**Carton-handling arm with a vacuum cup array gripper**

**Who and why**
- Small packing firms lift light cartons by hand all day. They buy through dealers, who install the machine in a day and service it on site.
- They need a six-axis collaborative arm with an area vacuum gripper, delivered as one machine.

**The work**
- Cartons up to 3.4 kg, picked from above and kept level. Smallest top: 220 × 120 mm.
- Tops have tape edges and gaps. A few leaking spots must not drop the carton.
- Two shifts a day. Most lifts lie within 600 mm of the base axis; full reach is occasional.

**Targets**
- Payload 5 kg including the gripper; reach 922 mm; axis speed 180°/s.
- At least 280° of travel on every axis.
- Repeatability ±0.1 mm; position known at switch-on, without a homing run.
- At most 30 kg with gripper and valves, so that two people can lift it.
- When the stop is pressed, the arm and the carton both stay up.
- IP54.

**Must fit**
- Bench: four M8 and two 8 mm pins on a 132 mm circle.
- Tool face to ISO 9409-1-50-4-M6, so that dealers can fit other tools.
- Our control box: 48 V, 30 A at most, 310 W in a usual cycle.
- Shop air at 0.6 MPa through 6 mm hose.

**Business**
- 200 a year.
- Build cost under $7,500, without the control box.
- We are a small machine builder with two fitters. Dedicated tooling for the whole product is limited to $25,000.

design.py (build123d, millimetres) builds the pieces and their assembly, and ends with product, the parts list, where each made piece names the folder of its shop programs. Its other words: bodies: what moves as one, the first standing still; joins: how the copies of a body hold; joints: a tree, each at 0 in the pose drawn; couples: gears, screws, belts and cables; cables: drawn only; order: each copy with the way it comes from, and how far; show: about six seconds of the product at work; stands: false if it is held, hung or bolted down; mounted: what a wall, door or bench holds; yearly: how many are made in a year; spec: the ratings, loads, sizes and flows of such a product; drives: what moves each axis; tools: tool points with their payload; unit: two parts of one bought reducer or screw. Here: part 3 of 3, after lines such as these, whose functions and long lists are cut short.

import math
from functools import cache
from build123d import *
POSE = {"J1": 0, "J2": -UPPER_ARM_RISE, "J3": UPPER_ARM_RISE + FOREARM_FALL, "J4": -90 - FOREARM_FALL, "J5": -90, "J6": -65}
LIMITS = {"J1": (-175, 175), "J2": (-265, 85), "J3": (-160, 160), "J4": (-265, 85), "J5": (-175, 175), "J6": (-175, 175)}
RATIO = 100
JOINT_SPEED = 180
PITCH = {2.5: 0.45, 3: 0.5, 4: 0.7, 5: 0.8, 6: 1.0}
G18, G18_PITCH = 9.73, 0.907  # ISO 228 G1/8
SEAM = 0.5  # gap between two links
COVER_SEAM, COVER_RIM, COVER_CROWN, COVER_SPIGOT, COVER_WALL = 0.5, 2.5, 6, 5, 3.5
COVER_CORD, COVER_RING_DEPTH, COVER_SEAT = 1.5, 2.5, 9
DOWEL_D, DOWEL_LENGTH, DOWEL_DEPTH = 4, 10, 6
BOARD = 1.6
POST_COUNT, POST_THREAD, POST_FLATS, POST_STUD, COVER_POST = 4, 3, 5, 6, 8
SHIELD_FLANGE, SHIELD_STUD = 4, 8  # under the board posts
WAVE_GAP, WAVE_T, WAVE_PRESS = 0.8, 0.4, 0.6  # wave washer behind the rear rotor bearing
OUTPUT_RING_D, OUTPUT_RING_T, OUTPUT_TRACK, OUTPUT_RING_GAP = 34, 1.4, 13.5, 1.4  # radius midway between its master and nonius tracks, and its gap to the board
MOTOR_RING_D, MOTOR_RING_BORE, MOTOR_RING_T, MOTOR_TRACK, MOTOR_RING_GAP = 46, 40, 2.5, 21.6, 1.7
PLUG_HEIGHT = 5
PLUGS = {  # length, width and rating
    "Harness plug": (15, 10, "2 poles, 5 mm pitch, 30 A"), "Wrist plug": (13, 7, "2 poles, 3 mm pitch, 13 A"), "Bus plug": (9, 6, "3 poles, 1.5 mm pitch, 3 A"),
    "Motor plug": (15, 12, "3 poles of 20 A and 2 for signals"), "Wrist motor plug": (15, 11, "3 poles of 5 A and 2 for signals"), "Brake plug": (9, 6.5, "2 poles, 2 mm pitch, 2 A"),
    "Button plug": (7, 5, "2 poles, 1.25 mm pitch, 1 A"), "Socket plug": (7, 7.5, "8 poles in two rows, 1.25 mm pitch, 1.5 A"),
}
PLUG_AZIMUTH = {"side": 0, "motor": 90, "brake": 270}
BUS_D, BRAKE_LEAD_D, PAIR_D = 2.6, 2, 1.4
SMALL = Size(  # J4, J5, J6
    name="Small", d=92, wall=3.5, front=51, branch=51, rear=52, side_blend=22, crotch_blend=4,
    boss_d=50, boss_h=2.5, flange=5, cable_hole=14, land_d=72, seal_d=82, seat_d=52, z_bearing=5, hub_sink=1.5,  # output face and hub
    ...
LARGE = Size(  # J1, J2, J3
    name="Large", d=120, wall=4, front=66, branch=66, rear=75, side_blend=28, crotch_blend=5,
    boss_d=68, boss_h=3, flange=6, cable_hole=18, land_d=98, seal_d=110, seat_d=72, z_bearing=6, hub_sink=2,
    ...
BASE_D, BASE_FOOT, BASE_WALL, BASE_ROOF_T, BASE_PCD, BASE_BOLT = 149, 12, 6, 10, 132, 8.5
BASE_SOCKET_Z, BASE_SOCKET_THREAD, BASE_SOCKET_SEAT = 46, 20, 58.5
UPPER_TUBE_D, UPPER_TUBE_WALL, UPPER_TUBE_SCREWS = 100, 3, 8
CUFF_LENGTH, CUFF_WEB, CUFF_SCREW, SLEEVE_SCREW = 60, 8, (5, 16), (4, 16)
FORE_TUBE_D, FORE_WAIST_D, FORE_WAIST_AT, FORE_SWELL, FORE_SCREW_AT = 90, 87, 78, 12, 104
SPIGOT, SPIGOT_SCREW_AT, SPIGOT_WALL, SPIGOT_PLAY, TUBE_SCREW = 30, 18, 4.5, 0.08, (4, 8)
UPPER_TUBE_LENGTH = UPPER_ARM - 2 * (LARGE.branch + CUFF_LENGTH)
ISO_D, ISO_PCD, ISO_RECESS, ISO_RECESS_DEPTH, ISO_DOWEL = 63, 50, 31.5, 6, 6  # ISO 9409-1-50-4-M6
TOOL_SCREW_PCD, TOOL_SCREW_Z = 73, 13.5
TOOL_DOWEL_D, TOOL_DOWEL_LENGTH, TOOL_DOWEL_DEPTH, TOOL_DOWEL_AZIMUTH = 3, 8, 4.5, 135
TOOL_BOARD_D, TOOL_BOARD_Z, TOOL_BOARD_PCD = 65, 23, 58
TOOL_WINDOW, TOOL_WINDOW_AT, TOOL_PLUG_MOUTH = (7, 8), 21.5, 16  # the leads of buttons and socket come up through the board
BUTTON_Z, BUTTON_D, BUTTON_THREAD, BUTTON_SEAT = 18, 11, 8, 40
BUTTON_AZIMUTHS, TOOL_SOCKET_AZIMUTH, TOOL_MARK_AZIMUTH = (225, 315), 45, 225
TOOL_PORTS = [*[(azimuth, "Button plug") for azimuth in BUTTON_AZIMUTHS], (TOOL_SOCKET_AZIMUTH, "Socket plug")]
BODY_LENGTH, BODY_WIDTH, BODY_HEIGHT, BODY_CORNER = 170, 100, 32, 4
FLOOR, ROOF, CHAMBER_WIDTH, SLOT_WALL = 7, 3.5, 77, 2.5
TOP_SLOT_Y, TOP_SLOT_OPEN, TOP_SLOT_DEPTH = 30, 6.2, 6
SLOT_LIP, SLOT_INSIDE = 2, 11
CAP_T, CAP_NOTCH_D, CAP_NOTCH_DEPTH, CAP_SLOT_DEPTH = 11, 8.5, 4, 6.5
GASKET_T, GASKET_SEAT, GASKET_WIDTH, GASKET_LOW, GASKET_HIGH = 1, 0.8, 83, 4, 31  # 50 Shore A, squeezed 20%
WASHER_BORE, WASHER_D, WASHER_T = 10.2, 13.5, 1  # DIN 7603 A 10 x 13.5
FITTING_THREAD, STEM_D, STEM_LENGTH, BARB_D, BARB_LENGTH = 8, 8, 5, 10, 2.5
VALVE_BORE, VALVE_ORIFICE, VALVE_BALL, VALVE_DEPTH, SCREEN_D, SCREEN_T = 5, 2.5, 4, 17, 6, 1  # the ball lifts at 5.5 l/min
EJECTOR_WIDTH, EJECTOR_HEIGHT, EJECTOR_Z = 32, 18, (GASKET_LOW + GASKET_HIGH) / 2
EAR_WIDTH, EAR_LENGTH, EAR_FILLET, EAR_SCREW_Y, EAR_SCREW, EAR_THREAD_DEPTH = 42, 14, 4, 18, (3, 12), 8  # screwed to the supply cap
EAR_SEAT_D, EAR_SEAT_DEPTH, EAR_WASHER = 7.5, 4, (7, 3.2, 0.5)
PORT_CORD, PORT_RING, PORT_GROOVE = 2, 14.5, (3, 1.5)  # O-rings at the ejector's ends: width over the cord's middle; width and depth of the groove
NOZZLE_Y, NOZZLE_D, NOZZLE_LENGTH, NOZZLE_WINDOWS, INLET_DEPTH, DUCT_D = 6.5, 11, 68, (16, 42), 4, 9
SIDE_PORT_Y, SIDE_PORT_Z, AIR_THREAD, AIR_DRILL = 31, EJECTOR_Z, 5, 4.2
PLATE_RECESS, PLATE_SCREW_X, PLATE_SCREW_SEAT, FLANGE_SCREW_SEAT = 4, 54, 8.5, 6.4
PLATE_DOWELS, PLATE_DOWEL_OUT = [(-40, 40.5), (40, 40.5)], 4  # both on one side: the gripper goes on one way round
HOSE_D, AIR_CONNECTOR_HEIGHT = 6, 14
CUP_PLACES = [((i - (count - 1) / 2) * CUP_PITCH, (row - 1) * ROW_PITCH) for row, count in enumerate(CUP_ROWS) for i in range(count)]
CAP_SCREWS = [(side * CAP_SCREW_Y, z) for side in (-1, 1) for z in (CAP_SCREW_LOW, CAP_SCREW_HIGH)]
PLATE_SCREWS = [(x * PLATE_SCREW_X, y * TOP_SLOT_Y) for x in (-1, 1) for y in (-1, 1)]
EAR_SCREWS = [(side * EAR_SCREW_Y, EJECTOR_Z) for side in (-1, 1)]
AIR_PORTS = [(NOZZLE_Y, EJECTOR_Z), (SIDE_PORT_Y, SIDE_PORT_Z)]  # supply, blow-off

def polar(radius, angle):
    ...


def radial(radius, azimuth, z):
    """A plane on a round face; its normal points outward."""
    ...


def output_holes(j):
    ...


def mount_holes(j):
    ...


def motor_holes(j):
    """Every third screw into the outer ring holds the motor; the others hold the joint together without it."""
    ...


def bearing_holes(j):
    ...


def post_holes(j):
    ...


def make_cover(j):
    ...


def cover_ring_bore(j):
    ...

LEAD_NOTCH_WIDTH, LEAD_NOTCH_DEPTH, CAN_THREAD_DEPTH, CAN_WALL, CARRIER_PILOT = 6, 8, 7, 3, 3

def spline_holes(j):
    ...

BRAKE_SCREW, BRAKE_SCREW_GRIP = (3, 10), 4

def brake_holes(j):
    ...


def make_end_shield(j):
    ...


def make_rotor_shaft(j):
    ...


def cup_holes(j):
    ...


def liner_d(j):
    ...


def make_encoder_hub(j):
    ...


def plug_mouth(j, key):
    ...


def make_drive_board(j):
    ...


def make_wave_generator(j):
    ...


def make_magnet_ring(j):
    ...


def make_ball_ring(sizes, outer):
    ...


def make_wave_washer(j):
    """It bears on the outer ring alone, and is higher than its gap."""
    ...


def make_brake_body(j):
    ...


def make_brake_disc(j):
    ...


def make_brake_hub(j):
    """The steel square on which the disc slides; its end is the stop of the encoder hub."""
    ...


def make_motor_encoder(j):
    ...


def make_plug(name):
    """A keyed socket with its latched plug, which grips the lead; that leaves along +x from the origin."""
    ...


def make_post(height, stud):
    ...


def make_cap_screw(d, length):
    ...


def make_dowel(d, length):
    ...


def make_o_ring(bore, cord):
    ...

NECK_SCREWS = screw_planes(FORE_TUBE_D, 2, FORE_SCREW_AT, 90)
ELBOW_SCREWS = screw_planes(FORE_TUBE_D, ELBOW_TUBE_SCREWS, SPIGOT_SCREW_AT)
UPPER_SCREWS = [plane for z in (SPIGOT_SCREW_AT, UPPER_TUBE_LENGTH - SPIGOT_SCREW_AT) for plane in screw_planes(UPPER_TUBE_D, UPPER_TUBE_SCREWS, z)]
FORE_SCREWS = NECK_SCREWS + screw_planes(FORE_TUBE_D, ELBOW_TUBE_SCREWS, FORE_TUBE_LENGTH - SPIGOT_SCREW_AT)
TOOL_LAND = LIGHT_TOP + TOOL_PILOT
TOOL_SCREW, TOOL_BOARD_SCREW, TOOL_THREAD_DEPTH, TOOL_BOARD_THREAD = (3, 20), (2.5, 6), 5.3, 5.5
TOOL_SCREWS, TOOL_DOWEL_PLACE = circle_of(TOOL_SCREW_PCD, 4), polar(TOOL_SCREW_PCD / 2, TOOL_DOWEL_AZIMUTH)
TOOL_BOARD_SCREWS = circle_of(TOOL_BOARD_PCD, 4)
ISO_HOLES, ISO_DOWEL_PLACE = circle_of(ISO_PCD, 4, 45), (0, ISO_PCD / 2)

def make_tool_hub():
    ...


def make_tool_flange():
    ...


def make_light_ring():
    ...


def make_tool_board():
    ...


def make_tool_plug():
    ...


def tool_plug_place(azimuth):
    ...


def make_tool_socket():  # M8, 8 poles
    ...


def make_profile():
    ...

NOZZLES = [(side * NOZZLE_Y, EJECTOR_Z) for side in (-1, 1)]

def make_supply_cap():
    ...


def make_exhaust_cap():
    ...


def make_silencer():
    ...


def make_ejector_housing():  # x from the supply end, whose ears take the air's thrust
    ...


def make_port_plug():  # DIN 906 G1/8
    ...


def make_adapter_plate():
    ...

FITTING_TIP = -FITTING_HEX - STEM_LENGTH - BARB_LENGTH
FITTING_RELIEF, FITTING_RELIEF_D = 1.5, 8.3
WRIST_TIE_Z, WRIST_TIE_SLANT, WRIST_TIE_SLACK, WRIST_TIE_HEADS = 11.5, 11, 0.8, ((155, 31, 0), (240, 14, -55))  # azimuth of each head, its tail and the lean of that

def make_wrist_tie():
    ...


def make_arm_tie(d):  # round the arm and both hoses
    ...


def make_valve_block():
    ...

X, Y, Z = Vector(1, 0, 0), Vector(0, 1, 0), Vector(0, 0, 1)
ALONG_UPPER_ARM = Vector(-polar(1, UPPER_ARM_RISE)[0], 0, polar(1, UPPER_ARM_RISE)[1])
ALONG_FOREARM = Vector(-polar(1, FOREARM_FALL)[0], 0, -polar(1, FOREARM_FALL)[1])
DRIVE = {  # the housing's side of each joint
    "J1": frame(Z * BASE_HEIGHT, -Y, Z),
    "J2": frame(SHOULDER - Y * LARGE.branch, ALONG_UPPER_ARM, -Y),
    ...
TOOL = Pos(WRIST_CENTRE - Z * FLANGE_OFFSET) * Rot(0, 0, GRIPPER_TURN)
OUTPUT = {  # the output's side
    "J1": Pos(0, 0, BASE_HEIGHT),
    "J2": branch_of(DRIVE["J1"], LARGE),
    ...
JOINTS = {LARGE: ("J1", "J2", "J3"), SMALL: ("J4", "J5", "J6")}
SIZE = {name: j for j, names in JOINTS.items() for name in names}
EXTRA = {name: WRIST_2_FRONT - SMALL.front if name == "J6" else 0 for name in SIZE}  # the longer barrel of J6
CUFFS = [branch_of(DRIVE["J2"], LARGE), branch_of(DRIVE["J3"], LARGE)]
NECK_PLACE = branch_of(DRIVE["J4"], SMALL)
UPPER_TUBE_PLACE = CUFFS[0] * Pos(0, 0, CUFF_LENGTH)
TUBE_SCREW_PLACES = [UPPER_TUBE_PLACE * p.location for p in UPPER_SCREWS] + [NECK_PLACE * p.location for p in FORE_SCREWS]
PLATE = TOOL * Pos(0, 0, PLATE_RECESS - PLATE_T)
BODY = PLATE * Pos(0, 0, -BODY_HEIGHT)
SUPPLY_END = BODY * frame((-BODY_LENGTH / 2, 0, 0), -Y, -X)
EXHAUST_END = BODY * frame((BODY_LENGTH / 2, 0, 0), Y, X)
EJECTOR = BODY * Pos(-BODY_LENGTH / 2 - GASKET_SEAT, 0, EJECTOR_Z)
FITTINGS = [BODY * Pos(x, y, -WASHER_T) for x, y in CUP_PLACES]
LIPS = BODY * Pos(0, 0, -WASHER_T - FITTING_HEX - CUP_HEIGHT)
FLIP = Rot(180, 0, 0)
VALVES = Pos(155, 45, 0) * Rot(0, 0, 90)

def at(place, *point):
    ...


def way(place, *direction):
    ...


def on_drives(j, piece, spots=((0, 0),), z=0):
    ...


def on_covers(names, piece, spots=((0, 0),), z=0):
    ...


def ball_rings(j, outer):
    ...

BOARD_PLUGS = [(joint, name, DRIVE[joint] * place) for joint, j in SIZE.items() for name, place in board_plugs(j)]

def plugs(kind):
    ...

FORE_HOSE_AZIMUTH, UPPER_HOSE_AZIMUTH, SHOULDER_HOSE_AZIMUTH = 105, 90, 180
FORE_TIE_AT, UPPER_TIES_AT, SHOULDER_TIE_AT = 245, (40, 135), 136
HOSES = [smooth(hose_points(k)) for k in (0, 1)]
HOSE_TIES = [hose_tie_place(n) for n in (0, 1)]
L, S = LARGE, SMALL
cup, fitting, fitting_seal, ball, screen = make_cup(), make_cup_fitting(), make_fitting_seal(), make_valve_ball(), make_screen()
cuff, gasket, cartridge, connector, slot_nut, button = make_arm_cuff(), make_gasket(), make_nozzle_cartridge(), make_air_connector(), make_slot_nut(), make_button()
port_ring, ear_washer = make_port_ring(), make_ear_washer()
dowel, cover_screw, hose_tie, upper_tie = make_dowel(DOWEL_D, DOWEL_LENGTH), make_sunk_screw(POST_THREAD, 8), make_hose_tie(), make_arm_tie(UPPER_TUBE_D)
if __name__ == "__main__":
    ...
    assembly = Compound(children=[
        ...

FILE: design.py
        *on_drives(S, make_rotor_shaft(S)),  # Small rotor shaft
        *on_drives(S, make_magnet_ring(S)),  # Small rotor
        *on_drives(S, make_wave_generator(S)),  # Small wave generator
        *ball_rings(S, True),  # Small rotor bearing outer
        *ball_rings(S, False),  # Small rotor bearing inner
        *on_drives(S, make_wave_washer(S), z=S.z_shield + S.ball[2] - WAVE_PRESS / 2),  # Small wave washer
        *on_drives(S, make_end_shield(S)),  # Small end shield
        *on_drives(S, make_brake_body(S)),  # Small brake
        *on_drives(S, make_brake_disc(S)),  # Small brake disc
        *on_drives(S, make_brake_hub(S)),  # Small brake hub
        *on_drives(S, make_cap_screw(*BRAKE_SCREW), brake_holes(S), S.z_brake + BRAKE_SCREW_GRIP),  # Small brake screw
        *on_drives(S, make_encoder_hub(S)),  # Small encoder hub
        *on_drives(S, make_ball_ring(S.tube_ball, True), z=S.z_tube_ball),  # Small tube bearing outer
        *on_drives(S, make_motor_encoder(S)),  # Small motor encoder
        *on_drives(S, make_post(S.post, SHIELD_STUD), post_holes(S), S.z_post),  # Small board post
        *on_drives(S, make_drive_board(S), z=S.z_board),  # Small drive board
        *on_covers(("J4", "J5"), make_post(COVER_POST, POST_STUD), post_holes(S), S.z_board + BOARD),  # Small cover post
        *[DRIVE["J6"] * Pos(x, y, S.z_board + BOARD) * make_post(COVER_POST + EXTRA["J6"], POST_STUD) for x, y in post_holes(S)],  # Long cover post
        *on_covers(JOINTS[S], make_o_ring(cover_ring_bore(S), COVER_CORD), z=S.length - COVER_RING_DEPTH),  # Small cover ring
        *on_covers(JOINTS[S], make_cover(S)),  # Small cover
        *on_covers(JOINTS[S], cover_screw, post_holes(S), S.length + COVER_CROWN),  # Small cover screw
        *plugs("Harness plug"),  # Harness plug
        *plugs("Wrist plug"),  # Wrist plug
        *plugs("Bus plug"),  # Bus plug
        *plugs("Motor plug"),  # Motor plug
        *plugs("Wrist motor plug"),  # Wrist motor plug
        *plugs("Brake plug"),  # Brake plug
        # tool end
        TOOL * make_tool_hub(),  # Tool hub-1
        TOOL * Pos(*TOOL_DOWEL_PLACE, TOOL_LAND - TOOL_DOWEL_LENGTH / 2) * make_dowel(TOOL_DOWEL_D, TOOL_DOWEL_LENGTH),  # Tool dowel-1
        TOOL * make_light_ring(),  # Light ring-1
        TOOL * make_tool_flange(),  # Tool flange-1
        *[TOOL * Pos(x, y, TOOL_SCREW_Z) * FLIP * make_cap_screw(*TOOL_SCREW) for x, y in TOOL_SCREWS],  # Tool screw
        TOOL * Pos(0, 0, TOOL_BOARD_Z) * make_tool_board(),  # Tool board-1
        *[TOOL * Pos(x, y, TOOL_BOARD_Z + BOARD) * make_cap_screw(*TOOL_BOARD_SCREW) for x, y in TOOL_BOARD_SCREWS],  # Tool board screw
        TOOL * Pos(0, 0, TOOL_BOARD_Z + BOARD) * make_tool_plug(),  # Tool plug-1
        *[TOOL * tool_plug_place(a) * make_plug("Button plug") for a in BUTTON_AZIMUTHS],  # Button plug
        TOOL * tool_plug_place(TOOL_SOCKET_AZIMUTH) * make_plug("Socket plug"),  # Socket plug-1
        *[TOOL * radial(BUTTON_SEAT, a, BUTTON_Z).location * button for a in BUTTON_AZIMUTHS],  # Button
        TOOL * radial(BUTTON_SEAT, TOOL_SOCKET_AZIMUTH, BUTTON_Z).location * make_tool_socket(),  # Tool socket-1
        # gripper
        PLATE * make_adapter_plate(),  # Adapter plate-1
        TOOL * Pos(*ISO_DOWEL_PLACE, -6) * make_dowel(ISO_DOWEL, 12),  # Flange dowel-1
        *[PLATE * Pos(x, y, -PLATE_DOWEL_OUT) * dowel for x, y in PLATE_DOWELS],  # Plate dowel
        *[PLATE * Pos(x, y, FLANGE_SCREW_SEAT) * FLIP * make_cap_screw(6, 12) for x, y in ISO_HOLES],  # Flange screw
        *[PLATE * Pos(x, y, PLATE_SCREW_SEAT) * make_cap_screw(5, 14) for x, y in PLATE_SCREWS],  # Plate screw
        *[PLATE * Pos(x, y, -SLOT_LIP) * slot_nut for x, y in PLATE_SCREWS],  # Slot nut
        BODY * make_profile(),  # Profile-1
        SUPPLY_END * make_supply_cap(),  # Supply cap-1
        EXHAUST_END * make_exhaust_cap(),  # Exhaust cap-1
        *[end * Pos(0, 0, (GASKET_SEAT - GASKET_T) / 2) * gasket for end in (SUPPLY_END, EXHAUST_END)],  # Cap gasket
        *[end * Pos(x, y, CAP_T - CAP_NOTCH_DEPTH) * make_cap_screw(4, 16) for end in (SUPPLY_END, EXHAUST_END) for x, y in CAP_SCREWS],  # Cap screw
        EJECTOR * make_ejector_housing(),  # Ejector housing-1
        *[EJECTOR * Pos(INLET_DEPTH, y, 0) * Rot(0, 90, 0) * cartridge for y, _ in NOZZLES],  # Nozzle cartridge
        *[end * Pos(0, 0, GASKET_SEAT + PORT_GROOVE[1] / 2) * port_ring for end in (SUPPLY_END, EXHAUST_END)],  # Port ring
        *[SUPPLY_END * Pos(x, y, CAP_T - EAR_SEAT_DEPTH) * ear_washer for x, y in EAR_SCREWS],  # Ejector washer
        *[SUPPLY_END * Pos(x, y, CAP_T - EAR_SEAT_DEPTH + EAR_WASHER[2]) * make_cap_screw(*EAR_SCREW) for x, y in EAR_SCREWS],  # Ejector screw
        EXHAUST_END * Pos(0, EJECTOR_Z, GASKET_SEAT) * make_silencer(),  # Silencer-1
        SUPPLY_END * Pos(SIDE_PORT_Y, SIDE_PORT_Z, CAP_T) * make_port_plug(),  # Sensor port plug-1
        *[BODY * Pos(-(BODY_LENGTH + CAP_T) / 2, y, BODY_HEIGHT) * connector for y, _ in AIR_PORTS],  # Air connector
        *[place * fitting for place in FITTINGS],  # Cup fitting
        *[place * fitting_seal for place in FITTINGS],  # Fitting seal
        *[place * Pos(0, 0, FITTING_TIP + SCREEN_T + VALVE_BALL / 2) * ball for place in FITTINGS],  # Valve ball
        *[place * Pos(0, 0, FITTING_TIP) * screen for place in FITTINGS],  # Dust screen
        *[LIPS * Pos(x, y) * cup for x, y in CUP_PLACES],  # Bellows cup
        # hoses
        *[place * hose_tie for place in HOSE_TIES],  # Hose tie
        DRIVE["J5"] * Pos(0, 0, WRIST_TIE_Z) * make_wrist_tie(),  # Wrist tie-1
        NECK_PLACE * Pos(0, 0, FORE_TIE_AT) * Rot(0, 0, FORE_HOSE_AZIMUTH) * make_arm_tie(FORE_TUBE_D),  # Forearm tie-1
        *[UPPER_TUBE_PLACE * Pos(0, 0, z) * Rot(0, 0, UPPER_HOSE_AZIMUTH) * upper_tie for z in UPPER_TIES_AT],  # Upper arm tie
        DRIVE["J1"] * Pos(0, 0, SHOULDER_TIE_AT) * Rot(0, 0, SHOULDER_HOSE_AZIMUTH) * make_arm_tie(L.d),  # Shoulder tie-1
        VALVES * make_valve_block(),  # Valve block-1
    ])


# ================================================================ product
WHITE, CAP_BLUE, CUP_BLUE, HOSE_BLUE = "#d6d4ce paint", "#0b82ba anodised", "#103f94 plastic", "#1565c8 plastic"
LINKS = {"J1": ("base", "shoulder"), "J2": ("shoulder", "upper arm"), "J3": ("upper arm", "forearm"), "J4": ("forearm", "wrist 1"), "J5": ("wrist 1", "wrist 2"), "J6": ("wrist 2", "tool")}
DRIVE_BODY = {name: links[name in ("J1", "J2")] for name, links in LINKS.items()}  # J1 and J2 carry their motors on the link that they turn
OUTPUT_BODY = {name: links[name not in ("J1", "J2")] for name, links in LINKS.items()}
HOUSING = dict(zip(SIZE, ["Arm housing-1", "Arm housing-2", "Arm housing-3", "Wrist housing-1", "Wrist housing-2", "End housing-1"]))
HOST = dict(zip(SIZE, ["Base-1", "Arm housing-1", "Elbow-1", "Wrist housing-2", "End housing-1", "Tool hub-1"]))
AXIS = {name: way(DRIVE[name], 0, 0, 1 if name in ("J1", "J2", "J3") else -1) for name in SIZE}


def many(piece, count, skip=0):
    return [f"{piece}-{skip + i + 1}" for i in range(count)]


def of(name, piece, count=None):
    """The copy, or the copies, of a piece in one joint."""
    j = SIZE[name]
    copies = many(f"{j.name} {piece}", count or 1, JOINTS[j].index(name) * (count or 1))
    return copies if count else copies[0]


def plugs_of(name):
    kinds = [kind for _, kind, _ in BOARD_PLUGS]
    return [f"{kind}-{kinds[:k + 1].count(kind)}" for k, (joint, kind, _) in enumerate(BOARD_PLUGS) if joint == name]


def cover_posts(name):
    return many("Long cover post", POST_COUNT) if EXTRA[name] else of(name, "cover post", POST_COUNT)


def made(name, material, finish, **more):
    return {name: {"folder": name.lower().replace(" ", "_"), "material": material, "finish": finish, **more}}

def bought(name, what, finish=None, material=None, grams=None, **more):
    given = {"bought": what, "finish": finish, "material": material, "grams": grams, **more}
    return {name: {key: value for key, value in given.items() if value is not None}}


def screw(name, size, standard="ISO4762", finish="stainless steel"):
    return bought(name, f"{standard} M{size[0]}x{size[1]}", finish)


def strong_screw(name, size):  # class 12.9; friction alone carries 1.5 times the peak torque or more
    return screw(name, size, finish="blackened steel")


def thread(male, d, z0, z1, pitch=None, spot=(0, 0)):
    return {"male": male, "d": d, "pitch": pitch or PITCH[d], "from": [*spot, z0], "to": [*spot, z1]}


def post(name, height, stud):
    return bought(name, f"hexagon spacer M3 x {height}, male-female, stud {stud}", "brass", "brass C360", threads=[thread(True, POST_THREAD, 0, -stud), thread(False, POST_THREAD, height, height - POST_STUD)])


def joint_pieces(j):
    # The roller bearing, the seam seal and the sleeve of the output encoder are ordered to these sizes
    n, g = j.name, j.grams
    reducer, roller = f"strain wave reducer cup set, size {j.gear}, {RATIO}:1{j.grade}", f"crossed roller bearing {j.bearing_bore} x {j.bearing_d} x {j.bearing_w}, sealed, with mounting holes"
    motor, brake = f"frameless servo motor {j.stator_d} x {j.stack}, stator bore {j.air_d}, 48 V {j.motor}, with thermistor", f"spring-applied brake {j.brake}, 48 V 6 W, with square hub"
    thin_ball = "thin ball bearing {}, {} x {} x {}".format(j.tube_ball_code, *j.tube_ball)
    return {
        **made(f"{n} motor housing", "aluminium 6061-T6", "aluminium"), **made(f"{n} end shield", "aluminium 6061-T6", "aluminium"), **made(f"{n} rotor shaft", "stainless steel 303", "stainless steel"),
        **made(f"{n} output hub", "aluminium 7075-T6", "dark grey anodised"), **made(f"{n} cable tube", "aluminium 6061-T6", "aluminium"), **made(f"{n} cover", "aluminium 6061-T6", WHITE), **made(f"{n} drive board", "FR4", "green"),
        **made(f"{n} spline carrier", "aluminium 6061-T6", "aluminium"), **made(f"{n} encoder hub", "aluminium 6061-T6", "aluminium"),
        **bought(f"{n} cable liner", f"nylon sleeve {liner_d(j):g} x 0.5", "white plastic", "PA6"),
        **bought(f"{n} seam seal", f"rotary lip seal {j.land_d} x {j.seal_d} x {j.z_seal - SEAM:g}", "black rubber", "rubber NBR"),
        **bought(f"{n} output bearing outer", roller, "steel", "bearing steel 100Cr6", g["outer"], threads=[thread(False, j.mount_screw[0], j.z_bulkhead, j.z_bearing, spot=spot) for spot in mount_holes(j)]),
        **bought(f"{n} output bearing inner", roller, "steel", "bearing steel 100Cr6", g["inner"]),
        **bought(f"{n} flexspline", reducer, "steel", "alloy steel 42CrMo4", g["cup"]), **bought(f"{n} circular spline", reducer, "blackened steel", "ductile iron", g["spline"]), **bought(f"{n} wave generator", reducer, "steel", "bearing steel 100Cr6", g["wave"]),
        **bought(f"{n} stator", motor, "copper", "electrical steel M270-35A", g["stator"]), **bought(f"{n} rotor", motor, "nickel", "steel C45", g["magnets"]),
        **bought(f"{n} brake", brake, "zinc steel", "mild steel S235", g["brake"]), **bought(f"{n} brake disc", brake, "dark grey plastic", "bakelite", g["disc"]), **bought(f"{n} brake hub", brake, "steel", "steel C45"),
        **bought(f"{n} rotor bearing outer", f"BEARING {j.ball_code}"), **bought(f"{n} rotor bearing inner", f"BEARING {j.ball_code}"),
        **bought(f"{n} tube bearing outer", thin_ball, "steel", "bearing steel 100Cr6"), **bought(f"{n} tube bearing inner", thin_ball, "steel", "bearing steel 100Cr6"),
        **bought(f"{n} motor encoder", f"multipole magnet ring {MOTOR_RING_D} x {MOTOR_RING_BORE}, 34 pole pairs of 4 mm", "dark grey plastic", "stainless steel 430"),
        **bought(f"{n} output encoder", f"nonius magnet ring {OUTPUT_RING_D}, 32 and 31 pole pairs, on a keyed sleeve", "dark grey plastic", "stainless steel 430"),
        **bought(f"{n} cover ring", f"ORING {cover_ring_bore(j)}x{COVER_CORD}"), **bought(f"{n} grease seal", f"V-ring VA for shaft {j.tube[0]}", "black rubber", "rubber NBR"),
        **bought(f"{n} wave washer", f"wave washer for bearing {j.ball_code}, 30 N", "blackened steel", "spring steel", flexible=True), **bought(f"{n} output dowel", f"ISO2338 {DOWEL_D}x{j.out_dowel}"),
        **strong_screw(f"{n} output screw", j.out_screw), **strong_screw(f"{n} flexspline screw", j.cup_screw), **strong_screw(f"{n} spline screw", j.spline_screw),
        **strong_screw(f"{n} bearing screw", j.bearing_screw), **strong_screw(f"{n} mount screw", j.mount_screw),
        **screw(f"{n} brake screw", BRAKE_SCREW), **screw(f"{n} cover screw", (POST_THREAD, 8), "ISO10642"),
        **post(f"{n} board post", j.post, SHIELD_STUD), **post(f"{n} cover post", COVER_POST, POST_STUD),
    }


def screws_of(name, piece):
    j = SIZE[name]
    holes = {"output": output_holes, "flexspline": cup_holes, "spline": spline_holes, "bearing": bearing_holes, "mount": motor_holes, "brake": brake_holes, "cover": post_holes}[piece]
    return of(name, f"{piece} screw", len(holes(j)))


def drive_side(name):
    singles = ["seam seal", "output bearing outer", "spline carrier", "motor housing", "circular spline", "stator", "wave washer", "end shield", "brake", "drive board", "cover ring", "cover"]
    screws = [copy for piece in ("bearing", "mount", "spline", "brake", "cover") for copy in screws_of(name, piece)]
    return [HOUSING[name], *[of(name, piece) for piece in singles], *screws, *of(name, "rotor bearing outer", 2), *of(name, "board post", POST_COUNT), *cover_posts(name), *plugs_of(name)]


def output_side(name):
    singles = ["output bearing inner", "flexspline", "output hub", "cable tube", "cable liner", "grease seal", "tube bearing inner", "output encoder", "output dowel"]
    return [*[of(name, piece) for piece in singles], *screws_of(name, "output"), *screws_of(name, "flexspline")]


def rotor_side(name):
    return [*[of(name, piece) for piece in ("rotor shaft", "rotor", "wave generator", "brake hub", "brake disc", "encoder hub", "tube bearing outer", "motor encoder")], *of(name, "rotor bearing inner", 2)]


def joint_joins(name):
    shaft, hub, tube = of(name, "rotor shaft"), of(name, "output hub"), of(name, "cable tube")
    return [
        [of(name, "output dowel"), HOST[name], "press"], [of(name, "seam seal"), HOUSING[name], "press"], [hub, of(name, "output bearing inner"), "press"],
        [tube, hub, "press"], [tube, hub, "glue"],  # the fit centres it, and retaining compound secures it
        [of(name, "grease seal"), tube, "press"], [of(name, "cable liner"), tube, "glue"],
        [of(name, "output encoder"), tube, "glue"],  # with a weak compound: it pulls off when the motor is changed, and its key sets it again
        [of(name, "stator"), of(name, "motor housing"), "glue"], *[[of(name, piece), shaft, "glue"] for piece in ("rotor", "wave generator", "brake hub", "encoder hub")],
        [of(name, "motor encoder"), of(name, "encoder hub"), "glue"], [of(name, "tube bearing outer"), of(name, "encoder hub"), "glue"],
        *[[ring, shaft, "press"] for ring in of(name, "rotor bearing inner", 2)], [of(name, "rotor bearing outer", 2)[0], of(name, "motor housing"), "glue"],  # the rear bearing floats on its wave washer
        *[[plug, of(name, "drive board"), "solder"] for plug in plugs_of(name)],  # only the socket is soldered, and the plug latches in it
    ]


def put(copies, direction=None, travel=None):
    step = {"put": [copies] if isinstance(copies, str) else copies}
    return step | {"from": direction, "travel": travel} if direction is not None else step


def group(name, *steps):
    return {"group": name, "steps": list(steps)}


def housing_steps(name):
    """On the bench: the output bearing is screwed into the housing, then the seal is pressed to its shoulder and the hub into the bearing."""
    j, back = SIZE[name], way(DRIVE[name], 0, 0, 1)
    return [
        group(f"{name} hub", put(of(name, "output hub")), put(of(name, "cable tube"), back, 25), put(of(name, "cable liner"), back, j.length)),
        group(f"{name} housing", put(HOUSING[name]), put([of(name, "output bearing outer"), of(name, "output bearing inner")], -back, 30), put(of(name, "spline carrier"), back, j.length),
              put(screws_of(name, "bearing"), back, j.length + 10), put(of(name, "seam seal"), -back, 15), put(f"@{name} hub", -back, j.length + 10)),
    ]


def drive_steps(name):
    """All from the back. The splines are meshed in sight; the wave generator follows with the motor, which is turned by hand as it goes in, before it has its brake."""
    j, back = SIZE[name], way(DRIVE[name], 0, 0, 1)
    outer, inner, deep = of(name, "rotor bearing outer", 2), of(name, "rotor bearing inner", 2), j.length + 15
    return [
        put(screws_of(name, "output"), back, deep), put(of(name, "flexspline"), back, deep), put(screws_of(name, "flexspline"), back, deep), put(of(name, "grease seal"), back, deep),
        put(of(name, "circular spline"), back, deep), put(screws_of(name, "spline"), back, deep),
        group(f"{name} rotor", put(of(name, "rotor shaft")), put(of(name, "rotor"), -back, 70), put([outer[0], inner[0]], -back, 30), put([outer[1], inner[1]], back, 35)),
        group(f"{name} motor", put(of(name, "motor housing")), put(of(name, "stator"), back, 55), put(f"@{name} rotor", back, 75), put(of(name, "wave washer"), back, 35), put(of(name, "end shield"), back, 35),
              put(of(name, "board post", POST_COUNT), back, 40), put(of(name, "wave generator"), -back, 45)),
        put(f"@{name} motor", back, deep), put(screws_of(name, "mount"), back, deep),
        put([of(name, "brake"), of(name, "brake disc"), of(name, "brake hub")], back, 50), put(screws_of(name, "brake"), back, 50),
        group(f"{name} encoder", put(of(name, "encoder hub")), put(of(name, "motor encoder"), back, 10), put([of(name, "tube bearing outer"), of(name, "tube bearing inner")], back, 10)),
        put(f"@{name} encoder", back, 35), put(of(name, "output encoder"), back, 35),
        group(f"{name} board", put(of(name, "drive board")), put(plugs_of(name), back, 15)), put(f"@{name} board", back, 30), put(cover_posts(name), back, 35),
        group(f"{name} cover", put(of(name, "cover")), put(of(name, "cover ring"), -back, 12)), put(f"@{name} cover", back, 25), put(screws_of(name, "cover"), back, 20),
    ]


def dowel_step(name):
    return put(of(name, "output dowel"), way(DRIVE[name], 0, 0, 1), 15)


def tube_screw_steps(first, count):
    return [put(f"Tube screw-{k + 1}", way(TUBE_SCREW_PLACES[k], 0, 0, 1), 15) for k in range(first, first + count)]


def tool_steps():
    """Tool end and gripper are built on the bench, where a straight driver reaches every screw; the tool's lead is plugged in before hub and flange are closed."""
    along, cups = way(BODY, 1, 0, 0), len(CUP_PLACES)
    ports = zip(["Button-1", "Button-2", "Tool socket-1"], [azimuth for azimuth, _ in TOOL_PORTS])
    return [
        group("tool board", put("Tool board-1"), put(["Tool plug-1", *many("Button plug", 2), "Socket plug-1"], Z, 10)),
        group("tool hub", put("Tool hub-1"), put("Tool dowel-1", -Z, 10), dowel_step("J6")),
        group("adapter", put("Adapter plate-1"), put("Flange dowel-1", Z, 15), put(many("Plate dowel", 2), -Z, 15)),
        group("ejector", put("Ejector housing-1"), put(many("Nozzle cartridge", 2), -along, 80)),
        group("supply", put("Supply cap-1"), put("Port ring-1", along, 10), put("Cap gasket-1", along, 10), put("Sensor port plug-1", -along, 15), put(many("Air connector", 2), Z, 12),
              put("@ejector", along, 15), put(many("Ejector washer", 2), -along, 10), put(many("Ejector screw", 2), -along, 20)),
        group("exhaust", put("Exhaust cap-1"), put("Silencer-1", -along, 12), put("Port ring-2", -along, 10), put("Cap gasket-2", -along, 10)),
        *[group(f"cup {k}", put(f"Cup fitting-{k}"), put(f"Valve ball-{k}", -Z, 10), put(f"Dust screen-{k}", -Z, 6), put(f"Fitting seal-{k}", Z, 12)) for k in range(1, cups + 1)],
        group("gripper", put("Profile-1"), put(many("Slot nut", 2), -along, 45), put(many("Slot nut", 2, 2), along, 45), put("@supply", -along, 185), put(many("Cap screw", 4), -along, 25),
              put("@exhaust", along, 15), put(many("Cap screw", 4, 4), along, 25), *[put(f"@cup {k}", -Z, 15) for k in range(1, cups + 1)], put(many("Bellows cup", cups), -Z, 15)),
        group("tool", put("Tool flange-1"), *[put(copy, way(TOOL, *polar(1, a), 0), 20) for copy, a in ports], put("@tool board", Z, 15), put(many("Tool board screw", 4), Z, 15), put("Light ring-1", Z, 12),
              put("@tool hub", Z, 20), put(many("Tool screw", 4), -Z, 35), put("@adapter", -Z, 15), put(many("Flange screw", 4), -Z, 25), put("@gripper", -Z, 20), put(many("Plate screw", 4), Z, 22)),
    ]


def assembly_order():
    # Each length of the harness is drawn through with its plugs on, one after the other, before its board goes on
    # All screws and posts get threadlocker, and the cover screws a sealant that doesn't set
    # The base plate is bedded in sealant; each boss gets a bead of it all round, in the gap of the seam, before its hub, cuff or sleeve goes on, and none on the clamped faces
    # The tubes' spigots are left bare and get a slow retaining compound; their screws go in before it sets
    up, fore, n = ALONG_UPPER_ARM, ALONG_FOREARM, UPPER_TUBE_SCREWS
    return [
        put("Base-1"), put("Base socket-1", X, 30), *[step for name in SIZE for step in housing_steps(name)],
        dowel_step("J1"), put("@J1 housing", Z, 20), *drive_steps("J1"), put("Base plate-1", -Z, 10), put(many("Base plate screw", 4), -Z, 15),
        dowel_step("J2"), put("@J2 housing", -Y, 20), *drive_steps("J2"),
        put("Link dowel-1", up, 15), put("Arm cuff-1", up, 20), put(many("Cuff screw", LARGE.out_count), up, 110), put("Upper arm tube-1", up, 45), *tube_screw_steps(0, n),
        group("upper arm end", put("@J3 housing"), put("Link dowel-2", -up, 15), put("Arm cuff-2", -up, 20), put(many("Cuff screw", LARGE.out_count, LARGE.out_count), -up, 110)),
        put("@upper arm end", up, 45), *tube_screw_steps(n, n),
        group("elbow", put("Elbow-1"), dowel_step("J3")), put("@elbow", Y, 20), *drive_steps("J3"),
        put("Forearm tube-1", fore, 45), *tube_screw_steps(2 * n + len(NECK_SCREWS), len(ELBOW_SCREWS)),
        group("forearm end", put("@J4 housing"), put("Link dowel-3", -fore, 15), put("Forearm sleeve-1", -fore, 20), put(many("Sleeve screw", SMALL.out_count), -fore, 125)),
        put("@forearm end", fore, 125), *tube_screw_steps(2 * n, len(NECK_SCREWS)),
        group("wrist 1", put("@J5 housing"), dowel_step("J4")), put("@wrist 1", -Y, 20), *drive_steps("J4"),
        group("wrist 2", put("@J6 housing"), dowel_step("J5")), put("@wrist 2", -X, 20), *drive_steps("J5"),
        *tool_steps(), put("@tool", -Z, 20), *drive_steps("J6"),
        put("Valve block-1", Z, 20), {"put": ["Wrist tie-1", "Forearm tie-1", *many("Upper arm tie", 2), "Shoulder tie-1", *many("Hose tie", 2)], "in_place": "tied"},
    ]


def leg(body, place, point, direction):
    return [body, at(place, *point), way(place, *direction)]


def row(body, place, x, z, direction, lanes):
    """The red core, the black core and the bus lead where they lie side by side."""
    return [leg(body, place, (x, y, z), direction) for y in lanes]


def backward(rows):
    return [[[body, point, -direction] for body, point, direction in legs] for legs in reversed(rows)]


def plug_lanes(j):
    half = (j.lanes[0] - j.lanes[1]) / 2
    return j.plug_y[0] + half, j.plug_y[0] - half, j.plug_y[1]


def twist(bodies, place, z0, z1, angle, lanes):
    """A straight run along z, on which the three turn round each other by this angle."""
    turn, sense = math.radians(angle) / abs(z1 - z0), math.copysign(1, z1 - z0)
    return [[leg(bodies[k > 1], place * Rot(0, 0, angle * k / 3), (0, y, z0 + (z1 - z0) * k / 3), (-y * turn * (0 < k < 3), 0, sense)) for y in lanes] for k in range(4)]


def out_by_branch(name):
    """From the side plugs down beside the motor, and out through the branch."""
    j, body, place, front = SIZE[name], DRIVE_BODY[name], DRIVE[name], SIZE[name].front + EXTRA[name]
    bend, wide = j.harness_bend, plug_lanes(j)
    return [row(body, place, j.riser - bend, j.z_plug, (1, 0, 0), wide), row(body, place, j.riser, j.z_plug - bend, (0, 0, -1), wide),
            row(body, place, j.riser, front + bend, (0, 0, -1), j.lanes), row(body, place, j.riser + bend, front, (1, 0, 0), j.lanes)]


def out_by_shaft(name, beyond):
    """From the centre plugs down the cable tube, where they twist, until they lie along the y of the place beyond."""
    j, body, place = SIZE[name], DRIVE_BODY[name], DRIVE[name]
    angle = math.degrees(math.atan2(-way(beyond, 0, 1, 0).dot(way(place, 1, 0, 0)), way(beyond, 0, 1, 0).dot(way(place, 0, 1, 0))))
    return [row(body, place, -j.centre_mouth, j.z_plug, (1, 0, 0), plug_lanes(j)), *twist((body, OUTPUT_BODY[name]), place, j.z_plug - j.harness_bend - 1, j.z_tube + 3, angle, j.lanes)]


def harness():
    """The seven lengths from the base to the tool."""
    turn, elbow, lanes = LARGE.harness_bend + 6, LARGE.branch - LARGE.flange, LARGE.lanes
    socket = [row("base", Pos(), x, z, direction, lanes) for x, z, direction in ((0, BASE_SOCKET_Z + turn, (0, 0, -1)), (turn, BASE_SOCKET_Z, (1, 0, 0)), (BASE_SOCKET_SEAT - 14, BASE_SOCKET_Z, (1, 0, 0)))]
    upper_arm = twist(("upper arm", "upper arm"), CUFFS[0] * Rot(0, 0, 180), CUFF_LENGTH, CUFF_LENGTH + UPPER_TUBE_LENGTH, 180, lanes)
    bend = [row("forearm", OUTPUT["J3"], 0, -LARGE.flange, (0, 0, -1), lanes), row("forearm", OUTPUT["J3"], elbow, -LARGE.branch, (1, 0, 0), lanes)]
    return [
        [*out_by_shaft("J1", Pos()), *socket],
        [*out_by_branch("J1"), *backward(out_by_shaft("J2", DRIVE["J1"]))],
        [*out_by_branch("J2"), *upper_arm, *backward(out_by_branch("J3"))],
        [*out_by_shaft("J3", OUTPUT["J3"]), *bend, *backward(out_by_branch("J4"))],
        [*out_by_shaft("J4", DRIVE["J5"]), *backward(out_by_branch("J5"))],
        [*out_by_shaft("J5", DRIVE["J6"]), *backward(out_by_branch("J6"))],
        [*out_by_shaft("J6", TOOL), row("tool", TOOL, 0, TOOL_BOARD_Z + BOARD + 7, (0, 0, -1), SMALL.lanes)],
    ]


def cable(d, finish, through):
    return {"d": d, "finish": finish, "through": through}


def harness_cables():
    kinds = [[(core, "red plastic"), (core, "black plastic"), (BUS_D, "grey plastic")] for core in [LARGE.core_d] * 3 + [SMALL.core_d] * 4]
    return [cable(d, finish, list(through)) for rows, kind in zip(harness(), kinds) for (d, finish), through in zip(kind, zip(*rows))]


def down_from_plug(name, key):
    """Out of a plug at the board's edge, and down past the board."""
    j, body, place = SIZE[name], DRIVE_BODY[name], DRIVE[name] * Rot(0, 0, PLUG_AZIMUTH[key])
    return [leg(body, place, (plug_mouth(j, key), 0, j.z_plug), (1, 0, 0)), leg(body, place, (j.riser, 0, j.z_plug - j.bend[key]), (0, 0, -1))]


def joint_leads(name):
    j, body = SIZE[name], DRIVE_BODY[name]
    motor, brake = (DRIVE[name] * Rot(0, 0, PLUG_AZIMUTH[key]) for key in ("motor", "brake"))
    z_motor, z_brake = j.z_can_end - LEAD_NOTCH_DEPTH + j.motor_lead / 2 + 0.5, j.z_brake + 2
    to_stator = [((j.riser, 0, z_motor + j.bend["motor"]), (0, 0, -1)), ((plug_mouth(j, "motor"), 0, z_motor), (-1, 0, 0)), ((j.turns_d / 2, 0, z_motor), (-1, 0, 0))]
    to_brake = [((j.riser, 0, z_brake + 8), (0, 0, -1)), ((j.riser - 8, 0, z_brake), (-1, 0, 0)), ((j.brake_d / 2, 0, z_brake), (-1, 0, 0))]
    return [
        cable(j.motor_lead, "orange plastic", [*down_from_plug(name, "motor"), *[leg(body, motor, *point) for point in to_stator]]),
        cable(BRAKE_LEAD_D, "yellow plastic", [*down_from_plug(name, "brake"), *[leg(body, brake, *point) for point in to_brake]]),
    ]


def tool_leads():
    """A pair of wires for each button, and four pairs for the socket, up through the windows of the board to their plugs."""
    places = [*[Rot(0, 0, a) for a in BUTTON_AZIMUTHS], *[Rot(0, 0, TOOL_SOCKET_AZIMUTH) * Pos(0, (k - 1.5) * (PAIR_D + 0.1)) for k in range(4)]]
    run, rise = TOOL_WINDOW_AT - TOOL_PLUG_MOUTH, TOOL_BOARD_Z + BOARD + PLUG_HEIGHT / 2 - BUTTON_Z
    x, z = polar(1, 2 * math.degrees(math.atan(rise / (2 * run))))
    course = [((BUTTON_SEAT - 11, 0, BUTTON_Z), (-1, 0, 0)), ((TOOL_WINDOW_AT + run, 0, BUTTON_Z), (-1, 0, 0)), ((TOOL_WINDOW_AT, 0, BUTTON_Z + rise / 2), (-x, 0, z)), ((TOOL_PLUG_MOUTH, 0, BUTTON_Z + rise), (-1, 0, 0))]
    return [cable(PAIR_D, "grey plastic", [leg("tool", TOOL * place, *point) for point in course]) for place in places]


OWN = {
    "shoulder": ["Shoulder tie-1"],
    "upper arm": [*many("Arm cuff", 2), *many("Cuff screw", 2 * LARGE.out_count), "Upper arm tube-1", *many("Tube screw", len(UPPER_SCREWS)), *many("Link dowel", 2), *many("Upper arm tie", 2)],
    "forearm": ["Elbow-1", "Forearm tube-1", "Forearm sleeve-1", *many("Sleeve screw", SMALL.out_count), *many("Tube screw", len(FORE_SCREWS), len(UPPER_SCREWS)), "Link dowel-3", "Forearm tie-1"],
    "wrist 1": ["Wrist tie-1"],
    "tool": [
        *[f"{piece}-1" for piece in ("Tool hub", "Tool dowel", "Light ring", "Tool flange", "Tool board", "Tool plug", "Socket plug", "Tool socket", "Adapter plate", "Flange dowel", "Profile", "Supply cap", "Exhaust cap", "Ejector housing", "Silencer", "Sensor port plug")],
        *[copy for piece in ("Button", "Button plug", "Plate dowel", "Cap gasket", "Port ring", "Ejector washer", "Ejector screw", "Nozzle cartridge", "Air connector", "Hose tie") for copy in many(piece, 2)],
        *[copy for piece in ("Tool screw", "Tool board screw", "Flange screw", "Plate screw", "Slot nut") for copy in many(piece, 4)], *many("Cap screw", 8),
        *[copy for piece in ("Cup fitting", "Fitting seal", "Valve ball", "Dust screen", "Bellows cup") for copy in many(piece, len(CUP_PLACES))],
    ],
}
BODIES = {
    link: [*OWN.get(link, []), *[copy for name in SIZE if DRIVE_BODY[name] == link for copy in drive_side(name)], *[copy for name in SIZE if OUTPUT_BODY[name] == link for copy in output_side(name)]]
    for link in ("base", "shoulder", "upper arm", "forearm", "wrist 1", "wrist 2", "tool")
}
CUP_MOUTH, VENT = at(LIPS, *CUP_PLACES[2], 6), at(EXHAUST_END, NOZZLE_Y, EJECTOR_Z, CAP_T - 1)
AIR_INLETS = [at(BODY, -(BODY_LENGTH + CAP_T) / 2, y, BODY_HEIGHT - 2) for y, _ in AIR_PORTS]

product = {
    "name": "Vacuum cup array gripper on a six-axis cobot",
    "yearly": 200,
    "pieces": {
        # The foundry hardens all castings to T6 before they are machined
        **made("Base", "aluminium A356", WHITE), **made("Arm housing", "aluminium A356", WHITE), **made("Wrist housing", "aluminium A356", WHITE), **made("End housing", "aluminium A356", WHITE),
        **made("Arm cuff", "aluminium A356", WHITE), **made("Elbow", "aluminium A356", WHITE), **made("Forearm sleeve", "aluminium A356", "aluminium"),
        **made("Upper arm tube", "aluminium 6061-T6", WHITE), **made("Forearm tube", "aluminium 6061-T6", WHITE), **made("Base plate", "aluminium 5052-H32", "aluminium"),
        **screw("Base plate screw", (3, 8), "ISO10642"), **strong_screw("Cuff screw", CUFF_SCREW), **strong_screw("Sleeve screw", SLEEVE_SCREW), **screw("Tube screw", TUBE_SCREW, "ISO10642"), **bought("Link dowel", f"ISO2338 {DOWEL_D}x{DOWEL_LENGTH}"),
        **bought("Base socket", "keyed circular panel socket M20, 7 poles, 48 V 30 A, with its leads", "nickel", "brass C360", 45, threads=[thread(True, BASE_SOCKET_THREAD, 0, -6, 1)]),
        **joint_pieces(LARGE), **joint_pieces(SMALL), **post("Long cover post", COVER_POST + EXTRA["J6"], POST_STUD),
        **{name: bought(name, f"keyed board socket with latched plug, {rating}", "black plastic", "PA6-GF30 V0")[name] for name, (_, _, rating) in PLUGS.items()},
        **made("Tool hub", "aluminium 6061-T6", "aluminium"), **made("Tool flange", "aluminium 6061-T6", "aluminium"), **made("Light ring", "acrylic", "#aecbaa plastic"), **made("Tool board", "FR4", "green"),
        **bought("Tool dowel", f"ISO2338 {TOOL_DOWEL_D}x{TOOL_DOWEL_LENGTH}"), **screw("Tool screw", TOOL_SCREW), **screw("Tool board screw", TOOL_BOARD_SCREW), **bought("Tool plug", "keyed upright board socket with plug, 4 poles, 2 mm pitch, 2 A", "white plastic", "PA6-GF30 V0", 1),
        **bought("Button", "sealed push button M8, 24 V 0.1 A", "stainless steel", "stainless steel 303", 4, threads=[thread(True, BUTTON_THREAD, 0, -7, 0.75)]),
        **bought("Tool socket", "panel socket M8, 8 poles, 24 V 1.5 A", "nickel", "brass C360", 6, threads=[thread(True, BUTTON_THREAD, 0, -7, 0.75)]),
        **made("Adapter plate", "aluminium 6061-T6", "aluminium"), **made("Profile", "aluminium 6063-T6", "#dcdcde anodised", threads=[thread(False, G18, 0, FLOOR, G18_PITCH, spot) for spot in CUP_PLACES]), **made("Supply cap", "aluminium 6061-T6", CAP_BLUE), **made("Exhaust cap", "aluminium 6061-T6", CAP_BLUE),
        **made("Cap gasket", "rubber NBR", "black rubber"), **made("Ejector housing", "aluminium 6061-T6", "aluminium"), **made("Silencer", "foam", "dark grey plastic"),
        **made("Cup fitting", "aluminium 6061-T6", "black anodised", threads=[thread(True, G18, FITTING_RELIEF, FITTING_THREAD, G18_PITCH)]), **made("Bellows cup", "silicone", CUP_BLUE),
        **bought("Flange dowel", f"ISO2338 {ISO_DOWEL}x12"), **screw("Flange screw", (6, 12)), **screw("Plate screw", (5, 14)), **screw("Cap screw", (4, 16)),
        **bought("Plate dowel", f"ISO2338 {DOWEL_D}x{DOWEL_LENGTH}"), **screw("Ejector screw", EAR_SCREW), **bought("Ejector washer", f"NYLON M{EAR_SCREW[0]}"), **bought("Port ring", f"O-ring 21 x {PORT_CORD}", "black rubber", "rubber NBR"),
        **bought("Slot nut", "slot nut M5 for slot 6, with spring ball", "zinc steel", "mild steel S235", threads=[thread(False, 5, SLOT_LIP - 0.5, 0.4 + SLOT_LIP - TOP_SLOT_DEPTH)]),
        **bought("Nozzle cartridge", "two-stage ejector cartridge with O-rings and non-return flaps, 0.6 MPa, 0.44 Nl/s, -75 kPa", "red plastic", "PA6", 4),
        **bought("Air connector", "push-in connector M5 for 6 mm tube, with sealing ring", "nickel", "brass C360", 5, threads=[thread(True, AIR_THREAD, 0, -5)]),
        **bought("Sensor port plug", "DIN 906 plug G1/8 with sealant", "brass", "brass C360", threads=[thread(True, G18, 0, -8, G18_PITCH)]),
        **bought("Fitting seal", f"sealing ring DIN 7603 A 10 x {WASHER_D} x {WASHER_T}", "black plastic", "PA6"), **bought("Valve ball", f"stainless ball {VALVE_BALL}", "stainless steel", "stainless steel 304", rattles=True),
        **bought("Dust screen", f"filter screen {SCREEN_D} x {SCREEN_T}", "stainless steel", "stainless steel 304"),
        **{name: bought(name, what, "black plastic", "PA6", flexible=True)[name] for name, what in (("Hose tie", "cable tie 3 x 100"), ("Wrist tie", "two linked cable ties 3 x 200"), ("Forearm tie", "cable tie 3 x 350"), ("Upper arm tie", "cable tie 3 x 400"), ("Shoulder tie", "cable tie 3 x 450"))},
        **bought("Valve block", "manifold with two air valves, 24 V 1 W, 0.7 MPa: a pulse-switched 3/2 for the ejector and a throttled 2/2 for blow-off, with a vacuum switch at its outlet and a push-in connector for 6 mm hose at its inlet", "dark grey paint", "aluminium 6061-T6", 220),
    },
    "bodies": {**BODIES, **{f"{name} rotor": rotor_side(name) for name in SIZE}},
    "joins": [
        *[join for name in SIZE for join in joint_joins(name)],
        *[[dowel, HOUSING[name], "press"] for dowel, name in zip(many("Link dowel", 3), ("J2", "J3", "J4"))],
        *[[end, "Upper arm tube-1", "glue"] for end in many("Arm cuff", 2)], *[[end, "Forearm tube-1", "glue"] for end in ("Elbow-1", "Forearm sleeve-1")],  # retaining compound fills the play of the spigots and seals them
        ["Tool dowel-1", "Tool hub-1", "press"], ["Light ring-1", "Tool flange-1", "glue"], *[[plug, "Tool board-1", "solder"] for plug in ("Tool plug-1", *many("Button plug", 2), "Socket plug-1")],
        *[[dowel, "Adapter plate-1", "press"] for dowel in ("Flange dowel-1", *many("Plate dowel", 2))],
        *[[copy, "Ejector housing-1", "press"] for copy in many("Nozzle cartridge", 2)],  # pushed in by hand on their O-rings, and the air holds them on the shoulder
        *[[f"{piece}-{k + 1}", f"Cup fitting-{k + 1}", how] for k in range(len(CUP_PLACES)) for piece, how in (("Dust screen", "glue"), ("Bellows cup", "snap"))],
        ["Wrist tie-1", HOUSING["J5"], "tie"], ["Forearm tie-1", "Forearm tube-1", "tie"], *[[copy, "Upper arm tube-1", "tie"] for copy in many("Upper arm tie", 2)], ["Shoulder tie-1", HOUSING["J1"], "tie"],
    ],
    "joints": [  # each has the arm's whole range; the controller leaves out the poses in which the gripper would meet the arm or the bench
        *[{"name": name, "type": "hinge", "on": LINKS[name][0], "moves": LINKS[name][1], "at": at(DRIVE[name], 0, 0, j.z_bearing + j.bearing_w / 2), "axis": AXIS[name], "range": [end - POSE[name] for end in LIMITS[name]]} for name, j in SIZE.items()],
        *[{"name": f"{name} rotor", "type": "hinge", "on": DRIVE_BODY[name], "moves": f"{name} rotor", "at": at(DRIVE[name], 0, 0, j.z_stack), "axis": AXIS[name]} for name, j in SIZE.items()],
    ],
    # The flexspline turns against the wave generator; at J1 and J2 the flexspline stands and the housing turns.
    "couples": [{"follows": f"{name} rotor", "drive": name, "ratio": RATIO if name in ("J1", "J2") else -RATIO, "between": [of(name, "wave generator"), of(name, "flexspline")], "unit": True} for name in SIZE],
    # The large brakes hold the stretched, loaded arm 1.6 times; they are meant to slip before the reducer is overloaded.
    "drives": [{"joint": name, "by": [of(name, "stator"), of(name, "rotor")], "rated": j.rated, "peak": j.peak, "speed": JOINT_SPEED, "brake": True} for name, j in SIZE.items()],
    "tools": [{"on": "Tool flange-1", "at": at(LIPS, 0, 0, 0), "payload_kg": 3.4}],  # the arm's 5 kg less the gripper's 1.6
    # 48 V, 30 A: from the control box, which holds the electronic fuse and the braking resistor, by the base socket, along the red and black cores (2.5 mm2 to J3, then 1 mm2) from board to board.
    # J2 and J3 lifting the stretched, loaded arm together at full speed take 20 A; the controller keeps the sum of all six under 30 A, and the wrist's under 10 A. A usual cycle takes 310 W.
    # The arm carries no mains; the socket's shell earths the base.
    # Stop rail, 48 V 1 A: from the safety relay of the control box, along the grey lead. It alone feeds the brakes and, through a 12 V regulator on each board, the gate drivers; no motor can feed it.
    # 5 V 0.25 A and 3.3 V 0.15 A: made from 48 V on each board for its controller and encoders. 24 V 1.5 A: made on the tool board behind its own fuse, and led to the M8 socket.
    # Bus: CAN, the twisted pair of the grey lead, from board to board beside the power, ended on the tool board.
    # Motors J1 to J6: the three-phase bridge of the joint's own board, by the orange lead, which also holds the thermistor's pair; at peak torque 14 A rms in the large joints, 3 A in the small.
    # Brakes J1 to J6: a switch on the same board, which the controller reads back, by the yellow lead; they close without power.
    # Encoders: two read heads under each board, of 18 bits over the nonius ring on the cable tube and of 5440 counts over the ring on the rotor; they need no lead.
    # Buttons and M8 socket: inputs and outputs of the tool board, by the short grey pairs. The ring's eight LEDs are on that board.
    # Stop button: at the control box, whose safety relay cuts both rails, so that the bridges lose their gate drive and the brakes close whatever the controllers do; the ejector's valve keeps its state and the load stays held while shop air lasts.
    # Valves and vacuum switch: two 24 V outputs and an input of the control box, by the socket on the valve block. The switch reads the chamber through the blow-off hose, and the arm lifts only when it has closed. Each lift begins with a trial low over the stack, as brisk as the journey, and goes on only if the switch stays closed.
    # Air, 0.6 MPa: from the valve block by the two blue hoses, the looped one to the ejector and the other to the chamber; its valve is shut tight except for blow-off.
    "cables": [
        *[cable(HOSE_D, HOSE_BLUE, through) for through in HOSES],
        *harness_cables(), *[lead for name in SIZE for lead in joint_leads(name)], *tool_leads(),
    ],
    "order": assembly_order(),
    "show": [
        {"move": {"J2": 7, "J3": 6, "J4": -13}, "seconds": 0.9}, {"light": True, "seconds": 0.4},
        {"move": {"J2": -12, "J3": -14, "J4": 26}, "seconds": 1},
        {"move": {"J1": -90, "J2": -12, "J3": -14, "J4": 26, "J5": 20, "J6": 45}, "seconds": 1.2},
        {"move": {"J1": -175, "J2": 7, "J3": 6, "J4": -13, "J5": 0, "J6": 90}, "seconds": 1.3},
        {"move": {"J1": -90, "J2": -12, "J3": -14, "J4": 26, "J6": 45}, "seconds": 1},
        {"move": {name: 0 for name in SIZE}, "seconds": 1.1},
    ],
    "stands": False,
    "mounted": ["Base-1", "Valve block-1"],
    "spec": {
        "grams": 23800,
        "volts": 48, "watts": 310, "ip": 54,
        "mates": [["Tool flange-1", f"PCD {ISO_PCD}"], ["Base-1", f"PCD {BASE_PCD}"], ["Supply cap-1", "G1/8"]],
        "loads": [{"on": "Profile-1", "newtons": 140, "way": [0, 0, -1]}, {"in": "Ejector housing-1", "bar": 7}, *[{"joint": name, "newton_metres": j.peak} for name, j in SIZE.items()]],
        # Supply, suction and blow-off. The second is a vacuum, 0.6 bar under the air outside; the third falls to this pressure across the valve's throttle
        "flows": [{"of": "air", "bar": 6, "in": AIR_INLETS[0], "out": VENT, "bore": 1}, {"of": "air", "bar": 0.6, "in": CUP_MOUTH, "out": VENT, "bore": 0.5}, {"of": "air", "bar": 1, "in": AIR_INLETS[1], "out": CUP_MOUTH, "bore": 0.5}],
    },
}
